People who have lost their fingers but kept a moving wrist and part of the palm often want a light hand for daily jobs: carrying a bottle, holding a handle, turning a key. A limb clinic needs a wrist-driven prosthetic left hand for them. Bending the wrist toward the palm closes four fingers and a thumb; relaxing it opens them. There is no battery. Each hand is scaled to its wearer; the sizes below are for the reference wearer.

The hand straps to the forearm and is worn indoors and out, in sweat and light rain. The wearer must be able to trim each digit separately with a screwdriver. Worn joints are to be changed with hand tools.

The maker is a small rehabilitation workshop with milling, turning, printing, laser cutting, sewing and bench work, and suppliers of castings, mouldings, sheet, rubber, textiles and fasteners.

| Target or limit | Value |
|---|---|
| Hands a year | 40, each scaled |
| Mass, without straps and lining | at most 300 g |
| Length overall, fingers straight | at most 370 mm |
| Largest object | full bottle, 65 mm, 0.5 kg |
| Smallest handle gripped | 25 mm |
| Closing moment at each finger's knuckle, bent 30° | 250 N mm |
| Wrist moment for that grip | at most 5 N m |
| Wearer's wrist travel | 15° back to 50° forward |
| Key pinch | 8 N |
| Push backward on any digit's tip | 25 N |
| Palm remnant (given) | 55 wide, 32 thick at the wrist; 50 mm long, 20 thick at its end |
| Forearm (given) | 56 wide at the wrist, 68 wide 120 mm behind |
| Straps (given) | 25 and 50 mm tape |
| Air temperature | 0 to 40 °C |

---

## What the wrist can give

The wrist is the only motor, so its stroke and moment set everything else. I use 58° of the wearer's 65°: from 13° back to 45° forward.

Three load cases matter:

- **Grip:** 250 N mm at each knuckle.
- **Bottle:** 0.5 kg, or 4.9 N, held by friction.
- **Knock:** 25 N backward on a digit's tip while its cord is slack. On the middle finger the load sits 43 + 27 + 17 = 87 mm from the knuckle, so the knuckle sees 2,180 N mm. This sizes the joints.

## Choosing the drive and the joints

| Question | Option | At the brief's limits | Result |
|---|---|---|---|
| Sharing the pull | Balance bars between cords | On a 7.4 mm cord pitch, a bar evens out at most 7.4 mm; a finger closes over about 21 mm | Rejected |
| | One cord and one tensioner per digit | Each digit trims alone; cord stretch evens out small differences | Chosen |
| Digit joints | Pins and return springs | 14 pins and 14 springs, beside a cord, in fingers about 18 mm wide | Rejected |
| | Digits printed whole in elastomer | One worn joint scraps a digit | Rejected |
| | Rigid segments with rubber hinges | The hinge is both bearing and return spring | Chosen |
| Wrist | Flexible links alone | 95 N of thrust a side; the neck buckles at about 70 N | Rejected |
| | Links plus rigid horns | The horns push, the links bend and pull | Chosen |

The buckling figure takes hinged ends and a TPU modulus of about 70 MPa: π² × 70 × 14.8 / 12.3² = 68 N, for a neck 3.6 x 3.8 mm and 12.3 mm long between its cores.

## Matching cord travel to a fist

The cords cross the wrist on the back-of-hand side. As the palm bends down, the middle finger's free span grows from 8.9 to 32.3 mm, which draws 23.4 mm. Its fist, at 89, 86 and 54°, takes about 20.6 mm.

This is why the fingers' bores run only 3.5 to 4.6 mm over the hinges. Raising them 2 mm would need about 6 mm more cord (2 mm x 2.9 rad of summed bend), and the wrist has under 3 mm to spare.

At 30° of knuckle bend the cord's lever is about 6.9 mm. The grip needs 250 / 6.9 = 36 N, and about 38 N with the hinge's own resistance. At the wrist the fingers' cords have a mean lever of 23 mm and the thumb's 13 mm: 38 x (4 x 23 + 13) = 4.0 N m, before friction.

The cord is 1.2 mm pre-stretched polyester braid, good for 400 N. It stretches 0.08 mm/N, so gripping costs 3 mm of stroke. Lips of 2 mm radius guide it at the finger joints.

## Making the thumb arrive last

For a key grip, the index finger must be shut before the thumb presses on its side.

- The thumb's cord enters the rim nearer the wrist axis, and is drawn only 13 mm.
- The index finger's outer hinges are 3.3 mm thick against 2.5 mm in the other fingers. That makes them (3.3/2.5)³ = 2.3 times as stiff, so its knuckle closes first.
- The thumb's root hinge is 3.6 mm thick and its end hinge 2 mm, so the end joint bends first. A block stops it after 45°, and further pull goes into the pinch.

## Surviving a finger bent backward

At straight, the finger's heel meets a ledge in the palm 5 to 9.5 mm below the hinge axis, and a backward push bears near its far edge, at about 9 mm. The knuckle hinge then pulls with 2,180 / 9 = 240 N. Its web of 2.5 x 12 mm carries 8 MPa. The bulb bears on 3 x 12 mm, at 7 MPa.

In the palm each bulb drops behind a jaw. A printed key holds it down and a set screw holds the key, outside the path of the pull. In the fingers and the thumb, hinges slide in from one flank past a 0.4 mm catch. Glued in, one worn hinge would cost the whole thumb. A knock of 25 N, 50 mm from the thumb's root, bears on a stud 6.3 mm below the axis: the root hinge pulls with about 200 N, and its bulb bears on 3 x 12 mm, at 5.5 MPa.

## Wrist and gauntlet

Each link is a TPU neck between two buttoned ends, pressed in without glue. Beside it a 5 mm horn turns in a cup in the palm's rim. With 95 N on about 5 x 2 mm it sees 9.5 MPa. The stroke ends where the palm's rim meets flats on the gauntlet's rails.

The frame is 3 mm thick. The cords pull 190 N about 32 mm from the rails' middle. Shared by two rails 18.4 mm high at the bridge, that gives about 18 MPa.

I chose PETG for frame and tensioners, because PLA softens near 55 °C and a hot parked car could ruin them. PETG has only about 0.6 of PLA's stiffness, so rails 17 to 18 mm high would bend two thirds further in it. They therefore deepen to 25 mm at the arch. Midway they stand 21.9 mm high rather than 17.4, with the cords 34 mm off rather than 32: (17.4/21.9)³ x (34/32)² = 0.57, which makes up for it.

The gauntlet ends 135 mm behind the wrist, which leaves room for the 50 mm strap and the tensioners within the overall length.

## Pieces, materials and processes

At 40 hands a year, all scaled differently, moulds make no sense. Printing and sheet cutting follow the scaled drawing directly.

| Pieces | Material | Process | What it asks of the shape |
|---|---|---|---|
| Palm | PETG | Printed standing on its rim | Support from the bed only, so cord channels stay clear |
| Finger segments | PETG | Printed on the closed flank | Layers lie along the hinges' pull |
| Thumb segments | PETG | Printed on the closed flank | Layers lie along the hinges' pull; support from the bed only, so the cord's bore stays clear |
| Gauntlet skin, cord guide, keys | PETG | Printed solid | A flat face on the bed |
| Gauntlet frame | PETG | Printed on its arch's crown | Layers run along the rails |
| Tensioners | PETG | Printed flat, pilot drilled | Layers lie along the pull |
| Hinges | Polyurethane rubber, 85 Shore A | Laser-cut from 10 or 12 mm sheet | One outline through the thickness |
| Grip pads | Polyurethane rubber, 50 Shore A | Laser-cut from 2 mm sheet, curved warm | Even thickness |
| Wrist links | TPU | Milled from 8 mm sheet | All features reached from one side or the edge |

Bought parts are the cord, five 2.9 x 22 mm thread-forming screws, and M3 set screws: four 4 mm long and one 6 mm.

## Building, trimming and repair

1. Build each finger from its tip, sliding hinges in from the open flank. Drop its knuckle bulb into the palm, then fit key and screw.
2. Build the thumb from its tip in the same way. Key its root hinge into the palm, and slide the finished thumb onto it from the palm side.
3. Glue skin and guide to the frame; fit tensioners and screws.
4. Set the horns in their cups and press in the soaped links from inside.
5. Thread the cords from the fingertips. Tie them off with the hand open and the wrist 13° back.

Turning a tensioner's screw draws one cord by 1.3 mm a turn.

## Check against the brief

| Target | Verdict |
|---|---|
| 40 a year, scaled | Met: no moulds |
| 300 g | To be weighed; estimate 260 g |
| 370 mm | Met: 334 mm |
| 65 mm bottle, 0.5 kg | To be tested. Cords of 40, 40, 12 and 12 N give about 12 N of finger force; on two sides at friction 0.3 that holds 7 N |
| 25 mm handle | To be tested; a 22 mm bar should be met after about 18 mm of cord |
| 250 N mm | To be tested; 38 N per cord before friction |
| 5 N m | To be tested; 4.0 N m before friction |
| Wrist travel | Met: 13° back to 45° forward |
| 8 N pinch | To be tested; estimate 10 N at the end of the stroke |
| 25 N backward | To be tested; 8 MPa in the most loaded hinge |
| Palm remnant, forearm | Met: the socket is 61 mm wide at the links, over 40 mm thick at the rim and over 25 mm thick 50 mm in; the links' inner faces stand at least 59 mm apart at the wrist, the rails about 73 mm at their mid-height 120 mm behind |
| Straps | Met: slots 28 and 52 mm long |
| 0 to 40 °C | To be tested; frame and tensioners are PETG, which holds to about 70 °C. Surfaces in a car parked in the sun can get hotter still, so the wearer's instructions say not to leave the hand there |
| Sweat, light rain | To be tested; the screws are stainless steel |
| Separate trim | Met: one tensioner per digit, with 2.8 mm (middle finger) to 8.8 mm (thumb) left to draw in |
| Worn joints changed | Met for hinges and links: the hinges of fingers and thumb come out of dry seats, and the wrist's links are pressed out. Not met for the wrist's horns and cups, which are part of the glued skin and the palm: they need noses and liners that can be changed |

Three weak spots stay open until the clinic says whether its wearers can work with them. The bottle must lie about 30° aslant, because the thumb blocks it square across the palm. The index finger slides 6 to 7 mm under the thumb's pad during a pinch; if that shifts a key, the thumb must be made to arrive later. The grip lasts only while the wrist stays bent.

design.py (build123d, millimetres) builds the pieces and their assembly, and ends with product, the parts list, where each made piece names the folder of its shop programs. Its other words: bodies: what moves as one, the first standing still; joins: how the copies of a body hold; joints: a tree, each at 0 in the pose drawn; stops: copies that meet at the end of a range; couples: gears, screws, belts and cables; springs: their two ends; cables: drawn only; order: each copy with the way it comes from, and how far; show: about six seconds of the product at work; stands: false if it is held, hung or bolted down; mounted: what a wall, door or bench holds; yearly: how many are made in a year; spec: the ratings, loads, sizes and flows of such a product; tools: tool points with their payload. Part 1 of 2:

FILE: design.py
import math
from collections import namedtuple

from build123d import *


# A wrist-driven left hand prosthesis, lying palm up. In every piece x points toward the fingertips and z to the palm side.

# ---- Pose
WRIST_HEIGHT = 47.9
FOREARM_TILT = 1
WRIST_BACK = 13  # the cords are tied off with the hand open and the wrist this far back

# ---- Cords
CORD_D = 1.2  # pre-stretched polyester braid, good for 400 N; a cord stretches 0.08 mm for each N
CORD_BORE = 3
CORD_PLAY = (CORD_BORE - CORD_D) / 2  # a taut cord rides so far off its bore's middle
CORD_PITCH = 7.4  # side by side at the rim, the guide and the tensioners
PALM_BELL, GUIDE_BELL = (3.6, 45), (4.6, 75)  # the mouths over which the cords bend at the wrist and the thumb's mound: radius, angle
# At a digit's joint a bore curves up round a lip, and leaves the bevel squarely with a rounded mouth
LIP_RADIUS, LIP_OVER = 2, 15  # the bend is cut so many degrees past the face
LIP_BEND = LIP_RADIUS + CORD_BORE / 2

# ---- Hinges. In a digit, a web between two solid bulbs slides dry into keyholes from one side, so that a worn one can be changed.
# The bulbs stand out toward the back only, and let the cord run close over them.
Hinge = namedtuple("Hinge", "reach web bulb width gap mouth")  # axis to bulb, thickness, diameter, width, axis to the joint's faces, flared depth
KNUCKLE_HINGE = Hinge(9, 2.5, 5.5, 12, 2.7, 1.5)
FINGER_HINGE = Hinge(5.8, 2.5, 5, 10, 0.7, 1.9)
INDEX_HINGE = Hinge(5.8, 3.3, 5.6, 10, 0.7, 1.8)  # stiffer, so that the index finger's knuckle is shut before the thumb presses on it
THUMB_HINGES = Hinge(8.4, 3.6, 6.6, 12, 0.7, 2.1), Hinge(6.4, 2, 4.5, 12, 0.7, 2.1)  # the end joint is the softer, and closes first
HINGE_ROOT = 0.6  # the radius in which a web runs into its bulb
SEAT_PLAY = 0.1  # a side, round hinges and links
MOUTH_FLARE = 32  # a seat's mouth, in which the web bends
CATCH_HIGH, CATCH_LAND, CATCH_RAMP, CATCH_ARC = 0.4, 0.4, 0.8, 150  # a bead in the keyhole's opening: the bulb squeezes past it and then can't walk out
# In the palm a bulb is pushed into a closed pocket and dropped behind a jaw of the palm, which takes its pull.
# A key slides in over it and keeps it down; a set screw beside the cord stands in the key's notch
Keeper = namedtuple("Keeper", "length slide lock aside floor lean screw")  # the key's length, and how far it slides in; the screw's tip: from the axis, beside the middle, over the web; its lean toward the joint, its length
KNUCKLE_KEEPER = Keeper(8, 7, 9, -4.5, 1.4, 0, 4)
THUMB_KEEPER = Keeper(9, 10.5, 9, 0, 2.2, 42, 6)
KEEPER_THICK, KEEPER_LEAD, KEEPER_PLAY = 2.8, 0.6, 0.2
KEEPER_GAP = 2.8  # the slot between a knuckle's key and the cord's channel over it
LOCK_D, LOCK_PITCH, LOCK_POINT, LOCK_KEY = 3, 0.5, 0.35, 1.5  # set screws ISO 4026 M3
LOCK_PILOT, LOCK_WAY = 2.6, 3.2  # the hole in which a screw forms its own thread; the way down to it, and the key's notch
THUMB_SIDE = -1  # where the thumb's keyholes open: toward the back of the hand, so that it slides onto its keyed root hinge from the palm side

# ---- Fingers. They lie side by side in a row that is turned toward the little finger.
ROW_TURN = -6
ROW_START, FINGER_PITCH = 34.5, 20.7
# shoulders: radius on the thumb side, on the other; side: where its keyholes open; fist: its joints' bends in the closed hand
Finger = namedtuple("Finger", "slot along high rise lengths bends girth shoulders side hinge fist")
INDEX = Finger(0, 102.5, -11.5, 9, (40, 24, 23.5), (33, 9), 0.98, (13, 13), -1, INDEX_HINGE, (90, 84, 52))
MIDDLE = Finger(1, 101.5, -14, 13, (43, 27, 25.5), (34, 17), 1, (15, 15.2), 1, FINGER_HINGE, (89, 86, 54))
RING = Finger(2, 98, -14.5, 7, (42.5, 25.5, 24.5), (33, 9), 0.98, (15, 15), 1, FINGER_HINGE, (87, 84, 47))
LITTLE = Finger(3, 88.5, -11, 6, (34.5, 18.5, 23), (24, 5), 0.9, (15, 11), 1, FINGER_HINGE, (87, 78, 44))
FINGERS = {"Index": INDEX, "Middle": MIDDLE, "Ring": RING, "Little": LITTLE}
# Forms at girth 1: share of the length, half width, axis to back, axis to pad
PROXIMAL_FORM = [(0, 9.2, 10.8, 11), (0.2, 9.3, 10.9, 12.2), (0.38, 9.3, 10.2, 11.8), (0.45, 9.2, 9.8, 10.2), (0.75, 9.2, 10, 10.6), (1.05, 9, 9.2, 10.2)]
MEDIAL_FORM = [(0, 8.9, 9, 10), (0.35, 9, 9.3, 10), (0.7, 8.8, 8.9, 9.8), (1.08, 8.3, 7.7, 9.3)]
DISTAL_FORM = [(0, 8.3, 7.6, 8.6), (0.28, 8.4, 6.9, 9.2), (0.58, 8.7, 6.2, 9.4), (0.85, 7.4, 5.8, 7.4), (0.985, 4, 3.6, 3.4), (1, 0.3, 0.6, 0)]
# Joint faces, from square: lean of the back half, bevel of the palm half. The backs meet when a joint is straight.
PROXIMAL_FACES = (0, 42), (-10, 47)
MEDIAL_FACES = (0, 43), (-12, 40)
DISTAL_FACE = (0, 25)
KNUCKLE_CORD, FINGER_CORD = 4.6, (3.5, 3.6, 4)  # the bore's height over the axis in the palm and in each segment: low, so that the wrist's stroke makes a fist
TONGUE_WIDTH, SHOULDER_HIGH = 14.6, 3
FINGER_TIE, THUMB_TIE = (0.68, 5.8, 9.1), (0.64, 7.3, 10.5)  # the bar in the pad: share of the tip's length; over the axis, its top and the pad's face
TIE_SPAN, TIE_HOLE = 5.5, 2.6  # the two holes beside it
KNOT_D, KNOT_DEEP = 4.2, 3.6  # the knot's pocket, under the bar's top
# The grip pad lies in a sunk seat round the bar, and stands half a millimetre proud
PAD_LENGTH, PAD_WIDTH, PAD_THICK, PAD_CORNER = 15, 10, 2, 4.5
PAD_RADIUS, PAD_TILT, PAD_BACK, PAD_PLAY = 20, 16, 1, 0.2  # its middle lies a little behind the bar
EDGE_ROUND = 0.7
NAIL_AT, NAIL_LENGTH, NAIL_WIDTH, NAIL_DEPTH = 0.68, 0.52, 0.64, 0.5  # shares of the tip's length and width; depth

# ---- Thumb
THUMB_AT, THUMB_TURN, THUMB_RISE, THUMB_ROLL = (58, 52, 30.5), 1, 29, 123
THUMB_LENGTHS, THUMB_BEND = (32.5, 26.8), -13
THUMB_PROXIMAL_FORM = [(-0.1, 10.5, 8.9, 12.2), (0.25, 10.3, 7.6, 12), (0.55, 10.8, 9.4, 12.7), (0.8, 10.8, 9.8, 12.4), (1, 10, 9.5, 11.8)]
THUMB_DISTAL_FORM = [(0, 10, 9.9, 9.7), (0.3, 10, 7.2, 10.6), (0.6, 11, 8.8, 10.9), (0.88, 9.2, 9.3, 6.2), (0.99, 4.6, 5.8, 1.6), (1, 0.3, 1.8, -1.2)]
THUMB_PROXIMAL_FACES = (-14, 40), (18, 29)
THUMB_DISTAL_FACE = (4, 35)
THUMB_CORD = 8.2, 6.2
MOUND_FACE, MOUND_FACE_DEPTH = (19, 9), 19
MOUND_CORD = -4.5, 12.5, 1.2  # where the cord leaves the mound: beside and over the hinge, and behind the joint's face
STUD_D, STUD_AT, STUD_LENGTH = 4, 6.3, 4  # a heel stud in the back of each thumb joint stops it as it stands
THUMB_STOP, THUMB_STOP_AT = (8, 2.4), 4  # a block under the cord stops the end joint when it is bent, so that the pull goes into the pinch: width, height

# ---- Palm: origin in the wrist rim. Its skin runs inside these rings of control points, each of which starts on
# the back of the hand and goes round over the thumb mound, the hollow of the palm and the heel.
PALM_RINGS = [
    [(0, -16, -27.5), (0, 11, -28), (0, 30, -18), (0, 36, -4), (0, 35, 5), (0, 32, 12), (0, 29, 16), (0, 26, 19), (0, 21, 22), (0, 14, 25), (0, 1, 26), (0, -13, 23), (0, -27, 14), (0, -38, -1), (0, -32, -20)],
    [(9, -15, -27), (9, 11, -28), (9, 30, -18), (9, 36, -5), (9, 38, 3), (9, 33, 11), (9, 29, 16), (9, 25, 20), (9, 20, 23), (9, 14, 25), (9, 1, 25), (9, -12, 23), (9, -25, 15), (9, -38, 1), (9, -33, -19)],
    [(20, -15, -27), (20, 12, -27), (20, 31, -19), (20, 39, -5), (20, 45, 7), (20, 41, 20), (20, 33, 27), (20, 29, 26), (20, 27, 26), (20, 17, 25), (20, 2, 22), (20, -13, 22), (20, -28, 15), (20, -42, -1), (20, -35, -19)],
    [(32, -15, -27), (32, 13, -27), (32, 31, -20), (32, 39, -7), (32, 52, 7), (32, 52, 22), (32, 42, 36), (32, 32, 31), (32, 31, 22), (32, 23, 23), (32, 1, 17), (32, -13, 21), (32, -31, 15), (32, -46, -1), (32, -37, -20)],
    [(44, -17, -27), (44, 13, -27), (44, 32, -21), (44, 39, -7), (44, 56, 7), (44, 60, 24), (44, 50, 40), (44, 37, 33), (44, 37, 18), (44, 28, 19), (44, 1, 13), (44, -16, 18), (44, -34, 13), (44, -48, -2), (44, -40, -20)],
    [(56, -18, -28), (57, 13, -27), (57, 32, -22), (56, 37, -7), (56, 58, 9), (53, 66, 25), (52, 54, 43), (52, 41, 35), (54, 39, 11), (56, 29, 15), (55, 0, 9), (57, -16, 15), (57, -36, 11), (57, -51, -3), (57, -42, -21)],
    [(67, -18, -28), (66, 13, -27), (66, 32, -22), (64, 36, -7), (65, 53, 6), (62, 70, 24), (55, 57, 43), (57, 43, 30), (63, 38, 7), (65, 28, 11), (68, 0, 5), (65, -19, 13), (59, -38, 9), (68, -52, -5), (66, -43, -22)],
    [(78, -18, -28), (76, 13, -27), (76, 31, -22), (72, 35, -9), (65, 42, -2), (62, 44, 3), (61, 42, 10), (61, 38, 10), (66, 34, 7), (73, 24, 7), (78, 0, 3), (73, -18, 9), (63, -38, 9), (80, -53, -7), (75, -44, -22)],
    [(88, -19, -27), (88, 15, -26), (85, 32, -21), (80, 35, -10), (76, 37, -6), (74, 38, 0), (74, 38, 4), (73, 33, 4), (76, 28, 5), (81, 19, 4), (89, 0, 0), (78, -17, 1), (63, -41, 3), (92, -51, -8), (86, -49, -21)],
    [(97, -19, -27), (97, 15, -25), (97, 34, -22), (92, 35, -14), (91, 35, -7), (89, 36, -1), (91, 34, 1), (90, 31, 1), (92, 25, 2), (94, 16, 0), (96, 1, -1), (88, -17, -2), (76, -45, 2), (100, -49, -9), (96, -49, -20)],
    [(106, -20, -26), (107, 14, -24), (106, 34, -22), (106, 35, -14), (106, 35, -9), (106, 35, -3), (106, 34, -1), (105, 29, -1), (106, 24, -1), (106, 16, -1), (105, 1, -3), (106, -18, -3), (105, -44, 0), (107, -49, -10), (107, -44, -17)],
    [(117, -20, -24), (117, 14, -22), (117, 33, -21), (117, 34, -14), (117, 34, -9), (117, 33, -4), (117, 31, -2), (117, 27, -3), (117, 23, -2), (117, 13, -3), (117, 2, -4), (117, -17, -5), (117, -39, -2), (117, -46, -11), (117, -42, -15)],
]
WRIST_AXIS = (-1.5, -0.5, 0.5)
SOCKET_MOUTH = [(-13, -19), (10, -20), (22.5, -12.5), (31, -5), (32, 3), (30, 10), (27, 14), (24, 17), (19, 20), (12, 23), (1, 24), (-12, 21), (-25, 13), (-34, 0), (-27, -12)]
# The socket, from its rounded mouth inward: x, y from, y to, z from, z to
SOCKET_ROWS = [(-1, -35.5, 32.5, -20.5, 24.5), (2, -34, 31, -20, 23), (7, -33.5, 30.5, -20, 22.5), (14, -33, 30, -20, 21), (27, -36.5, 32, -20, 18), (42, -40, 31, -20, 13), (57, -41, 29, -19, 8), (67, -32, 22, -12, 5), (71, -10, 10, -3, 2)]
SLIT_AT, SLIT_LENGTH, SLIT_WIDTH, SLIT_TURN = (44, 2.5), 39, 5.5, 1.5
RECESS_WIDTH, RECESS_LEAN = 15.4, (-20, 35)
SCALLOP, SCALLOP_LEAN = (6, 7.2), 10  # the round notch in the back of each recess: half axes
LEDGE_WIDTH, LEDGE_FROM, LEDGE_TO = 8, 5, 9.5  # a ledge down in each notch, under the axis: the finger's heel meets it at straight
# The walls beside the recesses: tip along the row, its height, half the height of its nose, the height of its crest's root
FINS = [(109.5, -9.5, 16.2, 12.6), (109, -12, 16.2, 15.4), (108, -13, 16.2, 15.8), (102.5, -14.5, 17.4, 17.6), (95.5, -10.5, 16.2, 15.2)]
FIN_NOSE, FIN_WIDTH, FIN_CROWN = 24, 9, (3.5, 2.8)  # the crown: the nose is so much shorter and higher at its sides
CREST_BACK, CREST_OVER, CREST_WIDTH, CREST_CROWN, CREST_FULL = 22, 0.8, 5.9, 1.6, 0.64  # a fin's round top, from so far behind its tip to just past it; the share of its height that it keeps at the nose
SWELL_OUT, SWELL_HALF, SWELL_LENGTH, SWELL_BLEND = 7.8, 4, 12, 7  # the swelling over each link: from the link's inner face, its flat, and how far it runs out
# Each cord's channel: its place in the rim, then its way through the back wall and round the socket's end
# The thumb's enters nearer to the wrist's axis than the others, and so is drawn less: the index finger passes before the thumb closes on it.
CHANNELS = {
    "Thumb": ((23.5, -15), [(10, 25, -14.3), (22, 30.5, -10), (36, 38, 0), (47, 42, 11)]),
    "Index": ((CORD_PITCH, -23.4), [(25, 10, -22.5), (55, 17, -20.5), (75, 23, -12.5)]),
    "Middle": ((0, -23.8), [(30, 1, -23.5), (55, 3, -22), (74, 4.5, -15)]),
    "Ring": ((-CORD_PITCH, -23.7), [(25, -9, -23), (52, -12, -22), (70, -15, -15)]),
    "Little": ((-2 * CORD_PITCH, -22.6), [(22, -18, -21.2), (46, -26, -20), (61, -32, -13.5)]),
}

# ---- Wrist link: origin on the wrist axis, y outward from its flat inner face, which lies flush with the socket's wall.
# Each end is a spool: a core between a flange and a button. It is buttoned in dry, so that a worn link can be changed.
LINK_Y = 31.2
LINK_REACH = 11
LINK_WEB, LINK_WIDTH = 3.6, 3.8  # the neck
Spool = namedtuple("Spool", "spot flange core button waist top lead")  # four diameters, the first of the flange's seat; from the inner face to the button's underside and its top; its lead-in
HEAD_SPOOL = Spool(19, 15.5, 10.4, 11.6, 6.6, 8, 1.1)  # in the rail
FOOT_SPOOL = Spool(10.6, 10.6, 9, 10, LINK_WIDTH, 5.9, 1.7)  # in the palm
RELIEF_D, RELIEF_WIDTH, BUTTON_PLAY = 8.8, 1.4, 0.3  # a groove under the head's button, into which its rim folds on the way through the rail; room for it to spring out
FLANGE_THICK = 1.2
FLANGE_ROOT, CORE_ROOT = 2, 3.5  # the radii in which the neck runs into flanges and cores
LINK_MOUTH = 6  # a seat's opening, which leaves the neck free to bend from core to core
# Along the outside of each neck lies a horn of the gauntlet. Its round nose turns in a cup of the palm's rim, on the wrist's axis,
# and bears the cords' thrust, so that the neck only bends and pulls
HORN_D, HORN_LEAN, HORN_OUT, HORN_PLAY = 5, 22, 6, 0.15  # it leans toward the back, along the thrust; its outer face, from the link's inner one
HORN_ROOT = 2  # the radius in which it runs into the rail's boss

# ---- Gauntlet: origin on the wrist axis
FRAME_THICK, SKIN_THICK, SKIN_INSET = 3, 1.4, 0.4
GLUE_LINE, SKIN_GAP = 0.1, 0.2  # under a flat face; between skin and frame, where a gap-filling glue takes up the prints' error
RAIL_SPLAY, RAIL_LEAN, RAIL_SLOPE, RAIL_HEIGHT = 3, 8, 7.3, 16.4
RAIL_GROWTH = 11  # a rail is so much deeper at its heel, where it bends most: this makes up for PETG's low stiffness
RAIL_IN, RAIL_END = 0.8, -2.8  # its inner face, from the link's; its nose
BOSS_D, BOSS_OUT, BOSS_ROUND = 17, HEAD_SPOOL.waist - BUTTON_PLAY, 0.7
RAIL_ROUND = 0.95  # of half the rail's height, at its front end
STRAP_SLOTS, STRAP_SLOT_WIDTH = [(26, 28), (77.5, 52)], 3.4  # middle from the link's head, length
ARCH_REAR, ARCH_FRONT = -135, -110
HEEL_R, WINDOW_R = 24, 18
Bow = namedtuple("Bow", "crown knee slope top_r side_r")  # inside: the crown's height, its edge from the rail, the flank's slope, both bends
ARCH = Bow(-33.2, 19, 36, 6, 18)
BRIDGE = Bow(-23, 14, 45, 5, 6)
BRIDGE_REAR, BRIDGE_FRONT, BRIDGE_FOOT, BRIDGE_FLANK = -22.5, -9, (-39, -16), 22.5
GUIDE_LENGTH = 14.4  # it overhangs the bridge, whose edges the cords then can't touch
BRIDGE_SLOTS, BRIDGE_SLOT = (1.5, 5.5, 9.5, 13.5, 17.5), (6.5, 2)  # down the flank; length, width
GUIDE_WIDTH, GUIDE_HEIGHT, GUIDE_ROUND = 37, 6.6, 1
GUIDE_CORD, GUIDE_BORE, GUIDE_LAND = 3.8, 2.4, 2.8  # each bore is plain so far to both sides of the middle
KEY_SIZE, KEY_PLAY = (4, 24, 1), 0.25  # locates the guide while its glue sets
HOUSING_WIDTH, HOUSING_HEIGHT, HOUSING_ROUND = 41, 8.1, 1.5
HOUSING_RECESS, HOUSING_BACK = 2.6, 2.6  # the screws' heads lie sunk, against a cross wall
TENON_WIDTH, TENON_DEEP, TENON_LEAD = 30, 1.5, 0.5  # the cross wall stands in a groove of the frame: it locates the skin and takes the cords' pull
HOUSING_FLARE = (2.5, 5, 4.5)  # its foot starts so high over the arch, and runs out and down into it
TENSIONER_SIZE, TENSIONER_NOSE = (28, 5.7, 6), 2.4
TENSIONER_PLAY = 0.25  # a side
TENSIONER_TIPS = (-93, -94.5, -99, -97.5, -95)  # as set, thumb first
EYE_D, EYE_BACK = 2.4, 4
LEAD_IN = 0.5
SCREW_D, SCREW_PITCH, SCREW_LENGTH, SCREW_HOLE = 2.9, 1.305, 22, 3.4  # pan-head screw for plastics, 2.9 x 22
SCREW_HEAD_D, SCREW_HEAD_H, SCREW_POINT, SCREW_CROSS = 5.5, 2.4, (2.3, 0.6), 0.7
PILOT_D, PILOT_DEPTH = 2.4, 20.5  # the screw forms its own thread, and so stays as set

# ---- Motion, in degrees from the open pose
WRIST_RANGE = 58  # 45 past straight, where the palm's rim meets the rails' noses
FINGER_RANGES, THUMB_RANGES = (90, 90, 55), (45, 45)  # the fingers' from straight, the thumb's from where it stands
THUMB_PINCH = 11, THUMB_BEND + THUMB_RANGES[1]  # its pad then meets the side of the index finger, as on a key; the rest of the stroke presses it on
USUAL_BEND = 30  # of a hinge in a grasp
# A full half-litre bottle, 65 across, lies slantwise in the hollow of the hand, from the thumb's web to the heel, 30 degrees off the y axis; kg
GRIP_AT, PAYLOAD = (113, 0, 37), 0.5
GRIP_MOMENT = 250  # N mm at each knuckle, for about 4 N m at the wrist
TIP_LOAD = 25  # N, bending a finger backward

FAR = 40  # how far cutting tools reach past a piece


def tan(degrees):
    return math.tan(math.radians(degrees))


# ---- Places
FOREARM = Pos(0, 0, WRIST_HEIGHT) * Rot(0, -FOREARM_TILT, 0)
WRIST = Rot(0, WRIST_BACK, 0)
HAND = FOREARM * WRIST * Pos(-Vector(WRIST_AXIS))
ROW = Rot(0, 0, ROW_TURN)
THUMB = Pos(THUMB_AT) * Rot(0, 0, THUMB_TURN) * Rot(0, -THUMB_RISE, 0) * Rot(THUMB_ROLL, 0, 0)
HEAD = (WRIST * Pos(-LINK_REACH, LINK_Y, 0)).position
RAIL = Pos(HEAD) * Rot(0, 0, -RAIL_SPLAY)
LINKS = [Pos(HEAD.X, side * HEAD.Y, HEAD.Z) * Rot(-side * RAIL_LEAN, 0, 0) * WRIST * Rot(90 - side * 90, 0, 0) * Pos(LINK_REACH, 0, 0) for side in (1, -1)]
RIM_CLOSED = Plane(Rot(0, WRIST_BACK - WRIST_RANGE, 0) * Pos(-WRIST_AXIS[0], 0, 0) * Rot(0, 90, 0))  # the palm's rim at the end of the stroke
CORD_Y = {name: (2 - k) * CORD_PITCH for k, name in enumerate(CHANNELS)}
CORD_YS = list(CORD_Y.values())
HOUSING_FLOOR = ARCH.crown - FRAME_THICK
TENSIONER_Z = HOUSING_FLOOR - TENSIONER_PLAY - TENSIONER_SIZE[2] / 2
GUIDE = Pos((BRIDGE_REAR + BRIDGE_FRONT) / 2, 0, BRIDGE.crown - FRAME_THICK - GLUE_LINE)


def knuckle(finger):
    """The knuckle's axis in the palm, x square to the row."""
    return ROW * Pos(finger.along, ROW_START - finger.slot * FINGER_PITCH, finger.high)


def chain(root, lengths, bends):
    """The places of a digit's segments, each with its origin on its hinge."""
    places = [root]
    for length, bend in zip(lengths, bends):
        places.append(places[-1] * Pos(length, 0, 0) * Rot(0, -bend, 0))
    return places


def pad_place(length, girth, tie):
    """The face of a fingertip's pad, over the bar."""
    return Pos(tie[0] * length, 0, tie[2] * girth) * Rot(0, PAD_TILT, 0)


def lock_place(hinge, keeper):
    """The tip of the screw that holds a key, behind the hinge's axis; z up its shank."""
    return Pos(-keeper.lock, keeper.aside, hinge.web / 2 + keeper.floor) * Rot(0, keeper.lean, 0)


BEHIND = Rot(0, 0, 180)  # turns what lies ahead of a hinge's axis to lie behind it
BENDS = {"Thumb": (0, THUMB_BEND)} | {name: (f.rise, *f.bends) for name, f in FINGERS.items()}
SEGMENTS = {"Thumb": chain(THUMB, THUMB_LENGTHS, [THUMB_BEND])}
SEGMENTS |= {name: chain(knuckle(f) * Rot(0, -f.rise, 0), f.lengths, f.bends) for name, f in FINGERS.items()}
HINGE_PLACES = {name: [place * Rot(0, bend / 2, 0) for place, bend in zip(SEGMENTS[name], BENDS[name])] for name in SEGMENTS}  # halfway between the axes of the pieces that they join
LOCKS = [HINGE_PLACES["Thumb"][0] * lock_place(THUMB_HINGES[0], THUMB_KEEPER), *(HINGE_PLACES[name][0] * lock_place(KNUCKLE_HINGE, KNUCKLE_KEEPER) for name in FINGERS)]
PADS = [SEGMENTS["Thumb"][1] * pad_place(THUMB_LENGTHS[1], 1, THUMB_TIE), *(SEGMENTS[name][2] * pad_place(f.lengths[2], f.girth, FINGER_TIE) for name, f in FINGERS.items())]
TENSIONERS = [FOREARM * Pos(tip - TENSIONER_SIZE[0], y, TENSIONER_Z) for tip, y in zip(TENSIONER_TIPS, CORD_YS)]
SCREW_SEAT = ARCH_REAR + HOUSING_RECESS
SCREWS = [FOREARM * Pos(SCREW_SEAT, y, TENSIONER_Z) * Rot(0, -90, 0) for y in CORD_YS]


# ---- Sculpted bodies
def flow(points, at):
    """A point of the cubic B-spline that starts and ends in the first and last of these control points, which lie at 0, 1, 2 ..."""
    points = [Vector(p) for p in points]
    points = [points[0] * 2 - points[1], *points, points[-1] * 2 - points[-2]]
    k = min(int(at), len(points) - 4)
    t = at - k
    weights = ((1 - t) ** 3, 4 - 6 * t * t + 3 * t ** 3, 4 - 6 * (1 - t) ** 2 + 3 * (1 - t) ** 3, t ** 3)
    return sum((p * w / 6 for p, w in zip(points[k:], weights)), Vector())


def sculpt(rings, steps=3, shaped=list):
    """A loft through smooth closed sections that flow from ring to ring, each as shaped."""
    sections = [shaped([flow(column, k / steps) for column in zip(*rings)]) for k in range(steps * (len(rings) - 1) + 1)]
    return Solid.make_loft([Wire([Edge.make_bspline(s, range(len(s) + 1), 3, periodic=True)]) for s in sections])


def swollen(ring):
    """A section of the palm, with the swelling over each link's seat blended into its sides."""
    def fade(beyond):
        return (1 + math.cos(math.pi * min(max(beyond / SWELL_BLEND, 0), 1))) / 2

    for _ in range(2):  # the same curve on four times as many control points
        ring = [p for a, b, c in zip(ring[-1:] + ring, ring, ring[1:] + ring[:1]) for p in ((a + b * 6 + c) / 8, (b + c) / 2)]
    swell = []
    for p in ring:
        high = p.Z - WRIST_AXIS[2]
        short = max(LINK_Y + SWELL_OUT + high * tan(RAIL_LEAN) - abs(p.Y - WRIST_AXIS[1]), 0)
        swell.append(p + Vector(0, math.copysign(short, p.Y) * fade(abs(high) - SWELL_HALF) * fade(p.X - SWELL_LENGTH), 0))
    return swell


def flesh(form, length, girth):
    """The outer body of a segment: full ovals along its axis."""
    oval = [(1.02, -0.51), (1.02, 0.51), (0.51, 1.02), (-0.51, 1.02), (-1.02, 0.51), (-1.02, -0.51), (-0.51, -1.02), (0.51, -1.02)]
    return sculpt([[(share * length, u * half * girth, (pad - back + v * (pad + back)) * girth / 2) for u, v in oval] for share, half, back, pad in form])


def stretched(outline, x, y0, y1, z0, z1):
    """A ring at x: the outline, stretched to these limits."""
    ys, zs = zip(*outline)
    return [(x, y0 + (y1 - y0) * (y - min(ys)) / (max(ys) - min(ys)), z0 + (z1 - z0) * (z - min(zs)) / (max(zs) - min(zs))) for y, z in outline]


# ---- Cutting tools that the joints share
def joint_gap(face, gap, way, width=FAR, depth=FAR / 2):
    """What a joint takes from the piece that lies ahead of it (way 1) or behind it (way -1)."""
    lean, bevel = face
    corners = [(gap + tan(lean) * FAR / 2, -FAR / 2), (gap, 0), (gap + tan(bevel) * depth, depth), (-FAR, depth), (-FAR, -FAR / 2)]
    with BuildPart() as cut:
        with BuildSketch(Plane.XZ.offset(width / 2)):
            Polygon(*[(way * x, z) for x, z in corners[::way]], align=None)
        extrude(amount=width, dir=(0, 1, 0))
    return cut.part


def hinge_mouth(hinge):
    """The flared mouths in which a web bends."""
    throat, deep = hinge.web / 2 + SEAT_PLAY, hinge.gap + hinge.mouth
    wide = throat + deep * tan(MOUTH_FLARE)
    return Polygon((deep, -throat), (deep, throat), (0, wide), (-deep, throat), (-deep, -throat), (0, -wide), align=None)


def bulb_end(hinge, play=0, over=0):
    """Half of a hinge, from its axis to its bulb; with play, its seat, and with room over it, its way in."""
    top, radius = hinge.web / 2 + play, hinge.bulb / 2 + play
    root = hinge.reach - math.sqrt(radius ** 2 - (radius - 2 * top) ** 2)
    roof = [(0, top + over), (hinge.reach + radius, top + over), (hinge.reach + radius, top - radius)] if over else [(0, top), (hinge.reach, top)]
    with BuildSketch() as end:
        with BuildLine():
            Polyline((root, -top), (0, -top), *roof)
            ThreePointArc(roof[-1], (hinge.reach, top - 2 * radius), (root, -top))
        make_face()
        fillet(end.vertices().sort_by_distance((root, -top))[0], HINGE_ROOT - play)
    return end.sketch


def keyhole(hinge, side):
    """The seat of a hinge, about its axis: closed on one flank, and open over a catch on the other."""
    end, half = bulb_end(hinge, SEAT_PLAY), hinge.width / 2 + SEAT_PLAY
    seat, neck = hinge.bulb / 2 + 2 * SEAT_PLAY, hinge.bulb / 2 - CATCH_HIGH
    bead = [(seat, half), (seat, half + CATCH_LAND + CATCH_RAMP), (neck, half + CATCH_LAND), (neck, half)]
    with BuildPart() as room:
        with BuildSketch(Plane.XZ.offset(side * half)):
            add([end, end.mirror(Plane.YZ), hinge_mouth(hinge)])
        extrude(amount=half + FAR / 2, dir=(0, side, 0))
        for x in (-hinge.reach, hinge.reach):
            bulb = Pos(x, 0, (hinge.web - hinge.bulb) / 2) * Rot(0, 90 - CATCH_ARC / 2, 0)
            with BuildSketch(bulb):
                Polygon(*[(r, side * y) for r, y in bead[::side]], align=None)
            revolve(axis=Axis(bulb.position, (0, 1, 0)), revolution_arc=CATCH_ARC, mode=Mode.SUBTRACT)
    return room.part


def pocket(hinge, end):
    """The blind seat of a hinge's end, ahead of its axis."""
    with BuildPart() as room:
        with BuildSketch(Plane.XZ):
            add([end, hinge_mouth(hinge)])
        extrude(amount=hinge.width / 2 + SEAT_PLAY, both=True)
    return room.part


def keyed_pocket(hinge, keeper):
    """The seat of a bulb and its key in the palm, behind the hinge's axis, with the screw's hole."""
    with BuildPart() as room:
        add(BEHIND * pocket(hinge, bulb_end(hinge, SEAT_PLAY, KEEPER_THICK + KEEPER_PLAY - SEAT_PLAY)))
        with Locations(lock_place(hinge, keeper) * Pos(0, 0, keeper.screw)):
            Cylinder(LOCK_PILOT / 2, keeper.screw, align=(Align.CENTER, Align.CENTER, Align.MAX))
            Cylinder(LOCK_WAY / 2, FAR / 2, align=(Align.CENTER, Align.CENTER, Align.MIN))
    return room.part


def short_of(hinge, face):
    """All that lies behind this face of the piece ahead of a joint, and stops it there."""
    return joint_gap(face, hinge.gap - SEAT_PLAY, 1)


def heel_stud(hinge, face):
    """What stands out of the piece behind a thumb joint, up to this face of the piece ahead."""
    with BuildPart() as stud:
        with Locations((0, 0, -STUD_AT)):
            Cylinder(STUD_D / 2, 2 * STUD_LENGTH, rotation=(0, 90, 0))
        add(short_of(hinge, face), mode=Mode.INTERSECT)
    return stud.part


def bell(neck, radius, angle):
    """A cord's rounded mouth: it starts in a bore of this diameter at the origin, and opens toward +x."""
    long, wide = radius * math.sin(math.radians(angle)), neck / 2 + radius * (1 - math.cos(math.radians(angle)))
    with BuildPart() as mouth:
        with BuildSketch():
            with BuildLine():
                TangentArc((0, neck / 2), (long, wide), tangent=(1, 0))
                Polyline((long, wide), (long + radius, wide), (long + radius, 0), (0, 0), (0, neck / 2))
            make_face()
        revolve(axis=Axis.X)
    return mouth.part


def lip(hinge, bevel, high, way):
    """The centre of the lip over a bore at this height, on the bevel of the piece ahead of a joint (way 1) or behind it (way -1)."""
    return Vector(way * (hinge.gap + (high + LIP_BEND) * tan(bevel)), 0, high + LIP_BEND)


def lip_bend(hinge, bevel, high, way):
    """A bore's middle line round its lip, in the direction of the fingertip."""
    turns = (bevel + LIP_OVER, bevel / 2, 0)[::way]
    return Edge.make_three_point_arc(*(lip(hinge, bevel, high, way) + Vector(0, 0, -LIP_BEND).rotate(Axis.Y, way * turn) for turn in turns))


def bore(*edges):
    """A cord's way along these edges."""
    return Solid.sweep(Face(Wire.make_circle(CORD_BORE / 2, Plane(edges[0] @ 0, z_dir=edges[0] % 0))), Wire(edges))


# ---- Digits
def joint_rims(piece):
    """The edges in which the joint faces meet the flesh and the cord's bore."""
    flat = piece.faces().filter_by(GeomType.PLANE).edges()
    return [edge for edge in flat if edge.geom_type != GeomType.LINE]


def segment(form, length, girth, faces, hinges, seats, bends, cord, shoulders=()):
    """A segment between two joints."""
    near, far = lip_bend(hinges[0], faces[0][1], cord, 1), Pos(length, 0, 0) * lip_bend(hinges[1], faces[1][1], cord, -1)
    with BuildPart() as piece:
        add(flesh(form, length, girth))
        add(joint_gap(faces[0], hinges[0].gap, 1), mode=Mode.SUBTRACT)
        add(Pos(length, 0, 0) * joint_gap(faces[1], hinges[1].gap, -1), mode=Mode.SUBTRACT)
        add(bore(near, Edge.make_line(near @ 1, far @ 0), far), mode=Mode.SUBTRACT)
        fillet(joint_rims(piece), EDGE_ROUND)
        for flank, radius in zip((1, -1), shoulders):  # hollows that clear the palm's fins
            with Locations((0, flank * (TONGUE_WIDTH + FAR) / 2, SHOULDER_HIGH)):
                Cylinder(radius, FAR, rotation=(90, 0, 0), mode=Mode.SUBTRACT)
        add(Rot(0, bends[0] / 2, 0) * seats[0], mode=Mode.SUBTRACT)
        add(Pos(length, 0, 0) * Rot(0, -bends[1] / 2, 0) * seats[1], mode=Mode.SUBTRACT)
    return piece.part


def tie_points(length, girth, tie):
    """In a fingertip: the foot of each hole beside the bar, and the height of the bar's top."""
    feet = [Vector(tie[0] * length + side * TIE_SPAN / 2, 0, (tie[1] - KNOT_DEEP) * girth) for side in (-1, 1)]
    return *feet, tie[1] * girth


def pad_body(play=0, over=0):
    """The pad, curved along the finger about an axis under its face; with play and room over it, its seat."""
    centre, half = Pos(0, 0, -PAD_RADIUS), math.degrees((PAD_LENGTH / 2 + play) / PAD_RADIUS)
    with BuildPart() as pad:
        for radius in (PAD_RADIUS - 2 * PAD_THICK, PAD_RADIUS + PAD_THICK):  # its ends are square to its face
            with BuildSketch(centre * Rot(0, -math.degrees(PAD_BACK / PAD_RADIUS), 0) * Pos(0, 0, radius)):
                RectangleRounded(2 * radius * tan(half), PAD_WIDTH + 2 * play, PAD_CORNER + play)
        loft()
        with Locations(centre * Rot(90, 0, 0)):
            Cylinder(PAD_RADIUS + over, FAR, mode=Mode.INTERSECT)
            Cylinder(PAD_RADIUS - PAD_THICK - min(play, GLUE_LINE), FAR, mode=Mode.SUBTRACT)
    return pad.part


def fingertip(form, length, girth, face, hinge, seat, bend, cord, tie):
    """The last segment, with its nail, the pad's seat and the bar round which the cord is tied."""
    near, far, floor = tie_points(length, girth, tie)
    mouth = lip_bend(hinge, face[1], cord, 1)
    body = flesh(form, length, girth)
    with BuildPart() as nail:
        with BuildSketch(Plane.XY.offset(-1)):
            with Locations((NAIL_AT * length, 0)):
                Ellipse(NAIL_LENGTH * length / 2, NAIL_WIDTH * form[2][1] * girth)
        extrude(amount=-FAR)
        add(Pos(0, 0, NAIL_DEPTH) * body, mode=Mode.SUBTRACT)
    with BuildPart() as piece:
        add(body)
        add(joint_gap(face, hinge.gap, 1), mode=Mode.SUBTRACT)
        add(bore(mouth, Edge.make_tangent_arc(mouth @ 1, (1, 0, 0), near)), mode=Mode.SUBTRACT)
        fillet([e for e in joint_rims(piece) if e.center().X < length / 3], EDGE_ROUND)
        add(nail.part, mode=Mode.SUBTRACT)
        add(pad_place(length, girth, tie) * pad_body(PAD_PLAY, PAD_THICK / 2), mode=Mode.SUBTRACT)
        add(Rot(0, bend / 2, 0) * seat, mode=Mode.SUBTRACT)
        with BuildSketch(Plane.XY.offset(floor)):
            with Locations((tie[0] * length, 0)):
                SlotCenterToCenter((far - near).length, CORD_BORE)
        extrude(amount=FAR, mode=Mode.SUBTRACT)
        with Locations(near, far):
            Cylinder(TIE_HOLE / 2, FAR, align=(Align.CENTER, Align.CENTER, Align.MIN), mode=Mode.SUBTRACT)
            Sphere(KNOT_D * girth / 2, rotation=(0, 0, 90), mode=Mode.SUBTRACT)
        add(bore(Edge.make_line(near, far)), mode=Mode.SUBTRACT)
    return piece.part


def proximal(f):
    hinges = KNUCKLE_HINGE, f.hinge
    return segment(PROXIMAL_FORM, f.lengths[0], f.girth, PROXIMAL_FACES, hinges, [keyhole(h, f.side) for h in hinges], (f.rise, f.bends[0]), FINGER_CORD[0], f.shoulders)


def medial(f):
    return segment(MEDIAL_FORM, f.lengths[1], f.girth, MEDIAL_FACES, [f.hinge] * 2, [keyhole(f.hinge, f.side)] * 2, f.bends, FINGER_CORD[1])


def distal(f):
    return fingertip(DISTAL_FORM, f.lengths[2], f.girth, DISTAL_FACE, f.hinge, keyhole(f.hinge, f.side), f.bends[1], FINGER_CORD[2], FINGER_TIE)


def make_index_proximal():
    return proximal(INDEX)


def make_index_medial():
    return medial(INDEX)


def make_index_distal():
    return distal(INDEX)


def make_middle_proximal():
    return proximal(MIDDLE)


def make_middle_medial():
    return medial(MIDDLE)


def make_middle_distal():
    return distal(MIDDLE)


def make_ring_proximal():
    return proximal(RING)


def make_ring_medial():
    return medial(RING)


def make_ring_distal():
    return distal(RING)


def make_little_proximal():
    return proximal(LITTLE)


def make_little_medial():
    return medial(LITTLE)


def make_little_distal():
    return distal(LITTLE)


def make_thumb_proximal():
    seats = [keyhole(hinge, THUMB_SIDE) for hinge in THUMB_HINGES]
    joint = Pos(THUMB_LENGTHS[0], 0, 0)
    with BuildPart() as stop:
        with Locations((0, 0, THUMB_STOP_AT)):
            Box(2 * STUD_LENGTH, *THUMB_STOP)
        add(Rot(0, -THUMB_PINCH[1], 0) * short_of(THUMB_HINGES[1], THUMB_DISTAL_FACE), mode=Mode.INTERSECT)
    with BuildPart() as piece:
        add(segment(THUMB_PROXIMAL_FORM, THUMB_LENGTHS[0], 1, THUMB_PROXIMAL_FACES, THUMB_HINGES, seats, BENDS["Thumb"], THUMB_CORD[0]))
        add(joint * Rot(0, -THUMB_BEND, 0) * heel_stud(THUMB_HINGES[1], THUMB_DISTAL_FACE))
        add(joint * stop.part)
    return piece.part


def make_thumb_distal():
    hinge = THUMB_HINGES[1]
    return fingertip(THUMB_DISTAL_FORM, THUMB_LENGTHS[1], 1, THUMB_DISTAL_FACE, hinge, keyhole(hinge, THUMB_SIDE), THUMB_BEND, THUMB_CORD[1], THUMB_TIE)


def make_grip_pad():
    """Origin on its face, in the middle of the slot through which the cord is tied."""
    with BuildPart() as pad:
        add(pad_body())
        with BuildSketch():
            SlotCenterToCenter(TIE_SPAN, CORD_BORE)
        extrude(amount=-2 * PAD_THICK, mode=Mode.SUBTRACT)
    return pad.part


# ---- Hinges and their keys, each about its axis
def hinge_outline(hinge):
    """A web between two bulbs."""
    with BuildSketch() as outline:
        add([bulb_end(hinge).mirror(Plane.YZ), bulb_end(hinge)])
    return outline.sketch


def hinge_strip(hinge):
    with BuildPart() as strip:
        extrude(Plane.XZ * hinge_outline(hinge), hinge.width / 2, both=True)
    return strip.part


def make_knuckle_hinge():
    return hinge_strip(KNUCKLE_HINGE)


def make_finger_hinge():
    return hinge_strip(FINGER_HINGE)


def make_index_hinge():
    return hinge_strip(INDEX_HINGE)


def make_thumb_root_hinge():
    return hinge_strip(THUMB_HINGES[0])


def make_thumb_end_hinge():
    return hinge_strip(THUMB_HINGES[1])


def hinge_key(hinge, keeper):
    """It lies on web and bulb, with a notch across it for the screw's tip."""
    with BuildPart() as key:
        with Locations((SEAT_PLAY - hinge.reach - hinge.bulb / 2, 0, hinge.web / 2)):
            Box(keeper.length, hinge.width - KEEPER_PLAY, KEEPER_THICK, align=(Align.MIN, Align.CENTER, Align.MIN))
        chamfer(key.edges().filter_by(Axis.Y).group_by(Axis.Z)[0], KEEPER_LEAD)
        with Locations(lock_place(hinge, keeper)):
            Box(LOCK_WAY, FAR, keeper.screw, align=(Align.CENTER, Align.CENTER, Align.MIN), mode=Mode.SUBTRACT)
    return key.part


def make_knuckle_key():
    return hinge_key(KNUCKLE_HINGE, KNUCKLE_KEEPER)


def make_thumb_key():
    return hinge_key(THUMB_HINGES[0], THUMB_KEEPER)


def set_screw(length):
    """Origin on its tip."""
    with BuildPart() as screw:
        Cylinder(LOCK_D / 2, length, align=(Align.CENTER, Align.CENTER, Align.MIN))
        chamfer(screw.edges().sort_by(Axis.Z)[0], LOCK_POINT)
        with BuildSketch(Plane.XY.offset(length)):
            RegularPolygon(LOCK_KEY / 2, 6, major_radius=False)
        extrude(amount=-LOCK_KEY, mode=Mode.SUBTRACT)
    return screw.part


def make_knuckle_key_screw():
    return set_screw(KNUCKLE_KEEPER.screw)


def make_thumb_key_screw():
    return set_screw(THUMB_KEEPER.screw)


# ---- Palm
def mound_mouth():
    """Where the thumb's cord leaves the mound, x square to its face."""
    aside, high, behind = MOUND_CORD
    return THUMB * Pos(-THUMB_HINGES[0].gap - high * tan(MOUND_FACE[1]), aside, high) * Rot(0, -MOUND_FACE[1], 0) * Pos(-behind, 0, 0)


def channel(name):
    """A cord's way through the palm, from outside the rim: a curve, and a straight end through the mound's face or level over a knuckle's key."""
    rim, bends = CHANNELS[name]
    if name == "Thumb":
        end = mound_mouth() * Edge.make_line((-CORD_BORE, 0, 0), (CORD_BORE, 0, 0))
    else:
        end = knuckle(FINGERS[name]) * Edge.make_line(*[(x - KNUCKLE_HINGE.reach - CORD_BORE, 0, KNUCKLE_CORD) for x in (-1, 1)])
    return Edge.make_spline([(-1, *rim), *bends, end @ 0], [(1, 0, 0), end % 0]), end


def palm_bell(mouth):
    """A channel's rounded mouth in a face of the palm, which looks along x of this place."""
    return mouth * Pos(SEAT_PLAY - PALM_BELL[0] * math.sin(math.radians(PALM_BELL[1])), 0, 0) * bell(CORD_BORE - 4 * SEAT_PLAY, *PALM_BELL)


def mound_pocket():
    """The seat of the thumb's root hinge and its key, whose mouth flares all round."""
    hinge = THUMB_HINGES[0]
    deep, high = hinge.gap + hinge.mouth, hinge.web + SEAT_PLAY + KEEPER_THICK + KEEPER_PLAY
    throat = Plane.YZ.offset(-deep)
    with BuildPart() as room:
        with BuildSketch(throat):
            with Locations((0, -hinge.web / 2 - SEAT_PLAY)):
                Rectangle(hinge.width + 2 * SEAT_PLAY, high, align=(Align.CENTER, Align.MIN))
        extrude(amount=deep)
        draft(room.faces().filter_by(Axis.X, reverse=True), throat, -MOUTH_FLARE)
        add(keyed_pocket(hinge, THUMB_KEEPER))
    return THUMB * room.part


def link_seat(end, play):
    """The room for a link at the gauntlet (end -1) or at the palm (end 1), open to the inside and toward the neck."""
    spool = FOOT_SPOOL if end > 0 else HEAD_SPOOL
    steps = [(spool.spot, -LINK_WIDTH, FLANGE_THICK), (spool.core, FLANGE_THICK, spool.waist), (spool.button, spool.waist, spool.top)]
    with BuildPart() as seat:
        with Locations((end * LINK_REACH / 2, 0, 0)):
            Box(LINK_REACH, 2 * (LINK_WIDTH + SKIN_GAP), LINK_MOUTH)
        for diameter, start, stop in steps:
            with Locations((end * LINK_REACH, (start + stop) / 2, 0)):
                Cylinder(diameter / 2 + play, stop - start + 2 * SEAT_PLAY, rotation=(90, 0, 0))
        chamfer(seat.edges().sort_by(Axis.Y)[-1], spool.lead)
    return seat.part


def knuckle_room(f):
    """What a knuckle takes from the palm: the recess with the cord's mouth, the round notch in its back, and the pocket for hinge and key."""
    hinge = KNUCKLE_HINGE
    mouth = lip_bend(hinge, RECESS_LEAN[1], KNUCKLE_CORD, -1)
    with BuildPart() as room:
        add(joint_gap(RECESS_LEAN, hinge.gap, -1, RECESS_WIDTH))
        add(bore(Edge.make_line((-hinge.reach - CORD_BORE, 0, KNUCKLE_CORD), mouth @ 0), mouth))
        fillet([edge for edge in joint_rims(room) if edge.center().X > -hinge.reach], EDGE_ROUND)
        with BuildSketch(Rot(0, SCALLOP_LEAN, 0)):
            with Locations((SCALLOP[0] - hinge.gap + 2 * SEAT_PLAY, 0)):
                Ellipse(*SCALLOP)
        extrude(amount=-FAR / 2)
        with Locations((hinge.gap, 0, -LEDGE_FROM)):
            Box(FAR / 2, LEDGE_WIDTH, LEDGE_TO - LEDGE_FROM, align=(Align.MAX, Align.CENTER, Align.MAX), mode=Mode.SUBTRACT)
        add(Rot(0, -f.rise / 2, 0) * keyed_pocket(hinge, KNUCKLE_KEEPER))
        with Locations((0, 0, KNUCKLE_CORD + CORD_D / 4)):
            Box(hinge.reach + hinge.bulb / 2, KEEPER_GAP, KEEPER_THICK, align=(Align.MAX, Align.CENTER, Align.MAX))
    return knuckle(f) * room.part


def beyond_fin(height):
    """All that lies ahead of a fin's rounded nose, whose tip is the origin."""
    with BuildPart() as room:
        for across, (back, up) in ((-FIN_WIDTH / 2, FIN_CROWN), (0, (0, 0)), (FIN_WIDTH / 2, FIN_CROWN)):
            with BuildSketch(Plane.XZ.offset(across)):
                with Locations((-FIN_NOSE, 0)):
                    Rectangle(2 * FAR, 1.5 * FAR, align=(Align.MIN, Align.CENTER))
                    Ellipse(FIN_NOSE - back, height + up, mode=Mode.SUBTRACT)
        loft()
    return room.part


def over_fin(height):
    """All that lies over a fin's round top, which grows out of the palm's skin and curves down into the nose."""
    with BuildPart() as room:
        for across, drop in ((-CREST_WIDTH / 2, CREST_CROWN), (0, 0), (CREST_WIDTH / 2, CREST_CROWN)):
            nose, root = (CREST_OVER - drop, 0), (-CREST_BACK, height - drop)
            with BuildSketch(Plane.XZ.offset(across)):
                with BuildLine():
                    Bezier(nose, (-CREST_OVER - drop, CREST_FULL * height - drop), root)
                    Polyline(root, (-CREST_BACK, FAR), (FAR, FAR), (FAR, 0), nose)
                make_face()
        loft()
    return room.part

def make_palm():
    with BuildPart() as slit:  # lens-shaped
        with BuildSketch(Pos(SLIT_AT) * Rot(0, 0, SLIT_TURN)):
            radius = (SLIT_LENGTH ** 2 + SLIT_WIDTH ** 2) / (4 * SLIT_WIDTH)
            for side, mode in ((1, Mode.ADD), (-1, Mode.INTERSECT)):
                with Locations((0, side * (radius - SLIT_WIDTH / 2))):
                    Circle(radius, mode=mode)
        extrude(amount=FAR)
    with BuildPart() as palm:
        add(sculpt(PALM_RINGS, shaped=swollen))
        add(sculpt([stretched(SOCKET_MOUTH, *row) for row in SOCKET_ROWS]), mode=Mode.SUBTRACT)  # one smooth wall, 61 wide at the links; nothing stands into it
        add(slit.part, mode=Mode.SUBTRACT)
        for f in FINGERS.values():
            add(knuckle_room(f), mode=Mode.SUBTRACT)
        for k, (tip, high, nose, crest) in enumerate(FINS):
            fin = ROW * Pos(tip, ROW_START - (k - 0.5) * FINGER_PITCH, high)
            add(fin * beyond_fin(nose), mode=Mode.SUBTRACT)
            add(fin * over_fin(crest), mode=Mode.SUBTRACT)
        add(THUMB * joint_gap(MOUND_FACE, THUMB_HINGES[0].gap, -1, depth=MOUND_FACE_DEPTH), mode=Mode.SUBTRACT)
        add(mound_pocket(), mode=Mode.SUBTRACT)
        add(THUMB * heel_stud(THUMB_HINGES[0], THUMB_PROXIMAL_FACES[0]))
        add([Pos(WRIST_AXIS) * WRIST.inverse() * link * link_seat(1, SEAT_PLAY) for link in LINKS], mode=Mode.SUBTRACT)
        with Locations(WRIST_AXIS):  # the cups for the gauntlet's horns
            Cylinder(HORN_D / 2 + HORN_PLAY, 2 * (LINK_Y + HORN_OUT + HORN_PLAY), rotation=(90, 0, 0), mode=Mode.SUBTRACT)
        add([bore(*channel(name)) for name in CHANNELS], mode=Mode.SUBTRACT)
        add([palm_bell(mouth) for mouth in (mound_mouth(), *(Pos(0, *rim) * BEHIND for rim, _ in CHANNELS.values()))], mode=Mode.SUBTRACT)
    return palm.part


def link_outline(head, foot, root):
    """The neck between two rounds of these diameters."""
    with BuildSketch() as outline:
        Rectangle(2 * LINK_REACH, LINK_WEB)
        for end, diameter in ((-1, head), (1, foot)):
            with Locations((end * LINK_REACH, 0)):
                Circle(diameter / 2)
        fillet([v for v in outline.vertices() if math.isclose(abs(v.Y), LINK_WEB / 2)], root)
    return outline.sketch


def make_wrist_link():
    """Both ends are pressed in from the inside, until their flanges bear and their buttons spring out behind the seats."""
    with BuildPart() as link:
        extrude(Plane.XZ * link_outline(HEAD_SPOOL.core, FOOT_SPOOL.core, CORE_ROOT), -LINK_WIDTH)
        extrude(Plane.XZ * link_outline(HEAD_SPOOL.flange, FOOT_SPOOL.flange, FLANGE_ROOT), -FLANGE_THICK)
        for end, spool in ((-1, HEAD_SPOOL), (1, FOOT_SPOOL)):
            for diameter, start, stop in ((spool.core, 0, spool.waist), (spool.button, spool.waist, spool.top)):
                with Locations((end * LINK_REACH, (start + stop) / 2, 0)):
                    Cylinder(diameter / 2, stop - start, rotation=(90, 0, 0))
            chamfer(link.edges(Select.LAST).sort_by(Axis.Y)[-1], spool.lead)
        with BuildSketch(Plane.XZ.offset(-HEAD_SPOOL.waist)):
            with Locations((-LINK_REACH, 0)):
                Circle(HEAD_SPOOL.button / 2)
                Circle(RELIEF_D / 2, mode=Mode.SUBTRACT)
        extrude(amount=RELIEF_WIDTH, mode=Mode.SUBTRACT)
    return link.part


def bow_section(bow, inner, outer):
    """One side of a bow from rail to crown, between two distances from its inside; across the rail, from the link's head."""
    with BuildSketch() as band:
        for out, mode in ((outer, Mode.ADD), (inner, Mode.SUBTRACT)):
            crown, rail = bow.crown - HEAD.Z - out, (out + RAIL_IN) / math.cos(math.radians(RAIL_LEAN))
            knee = RAIL_IN - bow.knee + out * tan(bow.slope / 2)
            hip = (crown + (rail - knee) * tan(bow.slope)) / (1 - tan(RAIL_LEAN) * tan(bow.slope))
            on_rail = [(rail + z * tan(RAIL_LEAN), z) for z in (hip, FAR)]
            with BuildLine():
                FilletPolyline((-2 * FAR, crown), (knee, crown), *on_rail, radius=(bow.top_r + out, bow.side_r + out))
                Polyline(on_rail[1], (-2 * FAR, FAR), (-2 * FAR, crown))
            make_face(mode=mode)
    return RAIL * (Plane.YZ.offset(FAR) * band.sketch)


def rail_point(x, off):
    """In side view, the point at x on the line that runs off the rail's middle by so much."""
    return x, HEAD.Z + (x - HEAD.X) * tan(RAIL_SLOPE) + off


def gauntlet_side(inner, outer, inset=0):
    """One rail with half of the rear arch, in one layer."""
    low, half = ARCH.crown - FAR / 2, RAIL_HEIGHT / 2 - inset
    with BuildPart() as side:
        extrude(bow_section(ARCH, inner, outer), -5 * FAR)
        with BuildSketch(Plane.XZ):
            with BuildLine():
                FilletPolyline((ARCH_REAR, low), rail_point(ARCH_REAR, half + RAIL_GROWTH), rail_point(RAIL_END, half), rail_point(RAIL_END, -half), rail_point(ARCH_FRONT, -half), (ARCH_FRONT, low), radius=(HEEL_R, RAIL_ROUND * half, RAIL_ROUND * half, WINDOW_R))
                Line((ARCH_FRONT, low), (ARCH_REAR, low))
            make_face()
        extrude(amount=2 * FAR, dir=(0, 1, 0), mode=Mode.INTERSECT)
        with BuildSketch(Plane.XZ):
            for back, length in STRAP_SLOTS:
                with Locations(rail_point(HEAD.X - back, 0)):
                    SlotOverall(length, STRAP_SLOT_WIDTH, rotation=RAIL_SLOPE)
        extrude(amount=2 * FAR, dir=(0, 1, 0), mode=Mode.SUBTRACT)
    return side.part


def make_gauntlet_frame():
    middle = GUIDE.position.X
    flank = Plane(Pos(middle, HEAD.Y + RAIL_IN - BRIDGE.knee, BRIDGE.crown) * Rot(BRIDGE.slope, 0, 0))
    with BuildPart() as bridge:
        extrude(bow_section(BRIDGE, 0, FRAME_THICK), -2 * FAR)
        with BuildSketch(flank.offset(-FAR)):  # its outline, seen square to the flank
            rear, front = ((x - middle, BRIDGE_FLANK) for x in BRIDGE_FOOT)
            half = (BRIDGE_FRONT - BRIDGE_REAR) / 2
            with BuildLine():
                TangentArc((-half, 0), rear, tangent=(0, 1))
                Line(rear, front)
                TangentArc((half, 0), front, tangent=(0, 1))
                Polyline((half, 0), (half, -FAR), (-half, -FAR), (-half, 0))
            make_face()
            with Locations(*[(-down / 4, down) for down in BRIDGE_SLOTS]):
                SlotOverall(*BRIDGE_SLOT, mode=Mode.SUBTRACT)
        extrude(amount=2 * FAR, dir=flank.z_dir, mode=Mode.INTERSECT)
        split(bisect_by=Plane.XZ, keep=Keep.BOTTOM)
    with BuildPart() as frame:
        add(gauntlet_side(0, FRAME_THICK))
        add(bridge.part)
        split(bisect_by=RIM_CLOSED, keep=Keep.BOTTOM)  # the flat on which the wrist's stroke ends
        add(LINKS[0] * link_seat(-1, SEAT_PLAY), mode=Mode.SUBTRACT)
        mirror(about=Plane.XZ)
        with Locations((middle, 0, BRIDGE.crown - FRAME_THICK - KEY_SIZE[2] / 2)):
            Box(*KEY_SIZE)
        with Locations((SCREW_SEAT + HOUSING_BACK / 2, 0, HOUSING_FLOOR)):
            Box(HOUSING_BACK + 2 * SEAT_PLAY, TENON_WIDTH + 2 * SEAT_PLAY, 2 * TENON_DEEP, mode=Mode.SUBTRACT)
    return frame.part


def make_gauntlet_skin():
    length, half, top = ARCH_FRONT - ARCH_REAR, HOUSING_WIDTH / 2, HOUSING_FLOOR - HOUSING_HEIGHT
    inside = FRAME_THICK + SKIN_GAP
    with BuildPart() as boss:
        with Locations(LINKS[0] * Pos(-LINK_REACH, 0, 0) * Rot(-90, 0, 0)):
            Cylinder(BOSS_D / 2, BOSS_OUT, align=(Align.CENTER, Align.CENTER, Align.MIN))
        fillet(boss.faces().sort_by(Axis.Y)[-1].edges(), BOSS_ROUND)
        extrude(bow_section(ARCH, -FRAME_THICK, inside + GLUE_LINE), -5 * FAR, mode=Mode.SUBTRACT)
    with BuildPart() as horn:
        with BuildSketch(Plane.XZ.offset(-LINK_Y - HORN_OUT)) as outline:
            lean = HORN_LEAN - WRIST_BACK
            SlotCenterPoint(Vector(-HORN_D / 2, 0).rotate(Axis.Z, lean), (0, 0), HORN_D)
            with Locations((HEAD.X, HEAD.Z - HORN_OUT * tan(RAIL_LEAN))):  # its foot, inside the boss
                Circle(BOSS_D / 2 - SKIN_GAP)
            fillet(outline.vertices().sort_by(Axis.X)[:2], HORN_ROOT)
            Rectangle(LINK_REACH, HORN_D + 2 * HORN_ROOT, rotation=lean, mode=Mode.INTERSECT)
        extrude(amount=HORN_OUT)
        for out, keep in ((LINK_WIDTH + SKIN_GAP, Keep.TOP), (BOSS_OUT, Keep.BOTTOM)):
            split(bisect_by=Plane(LINKS[0] * Rot(-90, 0, 0)).offset(out), keep=keep)
    with BuildPart() as housing:
        with BuildSketch(Plane.YZ.offset(ARCH_REAR)) as section:
            high, out, down = HOUSING_FLARE
            with BuildLine():
                for side in (1, -1):
                    FilletPolyline((side * half, top), (side * half, HOUSING_FLOOR - high), (side * (half + out), HOUSING_FLOOR + down), radius=2 * HOUSING_ROUND)
                Line((half + out, HOUSING_FLOOR + down), (-half - out, HOUSING_FLOOR + down))
                Line((-half, top), (half, top))
            make_face()
            fillet(section.vertices().group_by(Axis.Y)[0], HOUSING_ROUND)
        extrude(amount=length)
        split(bisect_by=Plane.XZ, keep=Keep.BOTTOM)
        extrude(bow_section(ARCH, -FRAME_THICK, inside + SKIN_THICK / 2), -5 * FAR, mode=Mode.SUBTRACT)
    with BuildPart() as skin:
        add([gauntlet_side(inside, inside + SKIN_THICK, SKIN_INSET), boss.part, housing.part])
        split(bisect_by=RIM_CLOSED, keep=Keep.BOTTOM)
        add(horn.part)
        add(LINKS[0] * link_seat(-1, SKIN_GAP), mode=Mode.SUBTRACT)  # the frame seats the link's core, the boss holds its button
        mirror(about=Plane.XZ)
        with Locations((SCREW_SEAT + HOUSING_BACK / 2, 0, HOUSING_FLOOR)):
            Box(HOUSING_BACK, TENON_WIDTH, 2 * TENON_DEEP)
        chamfer(skin.edges(Select.LAST).group_by(Axis.Z)[-1], TENON_LEAD)
        # Five ways for the tensioners and five pockets for the screws' heads, all of which the frame closes
        for x, depth in ((ARCH_FRONT, SCREW_SEAT + HOUSING_BACK - ARCH_FRONT), (ARCH_REAR, HOUSING_RECESS)):
            with BuildSketch(Plane.YZ.offset(x)):
                with Locations(*[(y, TENSIONER_Z) for y in CORD_YS]):
                    Rectangle(TENSIONER_SIZE[1] + 2 * TENSIONER_PLAY, TENSIONER_SIZE[2] + 2 * TENSIONER_PLAY)
            extrude(amount=depth, mode=Mode.SUBTRACT)
        with BuildSketch(Plane.YZ.offset(SCREW_SEAT)):
            with Locations(*[(y, TENSIONER_Z) for y in CORD_YS]):
                Circle(SCREW_HOLE / 2)
        extrude(amount=HOUSING_BACK, mode=Mode.SUBTRACT)
    return skin.part


def make_cord_guide():
    with BuildPart() as guide:
        with BuildSketch(Plane.XZ):
            Ellipse(GUIDE_LENGTH / 2, GUIDE_HEIGHT)
            split(bisect_by=Plane.XZ, keep=Keep.TOP)
        extrude(amount=GUIDE_WIDTH / 2, both=True)
        fillet([e for e in guide.edges() if e.geom_type != GeomType.LINE], GUIDE_ROUND)
        Box(KEY_SIZE[0] + 2 * KEY_PLAY, KEY_SIZE[1] + 2 * KEY_PLAY, 2 * (KEY_SIZE[2] + KEY_PLAY), mode=Mode.SUBTRACT)
        with Locations(*[(0, y, -GUIDE_CORD) for y in CORD_YS]):
            Cylinder(GUIDE_BORE / 2, 2 * GUIDE_LAND, rotation=(0, 90, 0), mode=Mode.SUBTRACT)
            add([Rot(0, 0, turn) * Pos(GUIDE_LAND, 0, 0) * bell(GUIDE_BORE, *GUIDE_BELL) for turn in (0, 180)], mode=Mode.SUBTRACT)
    return guide.part
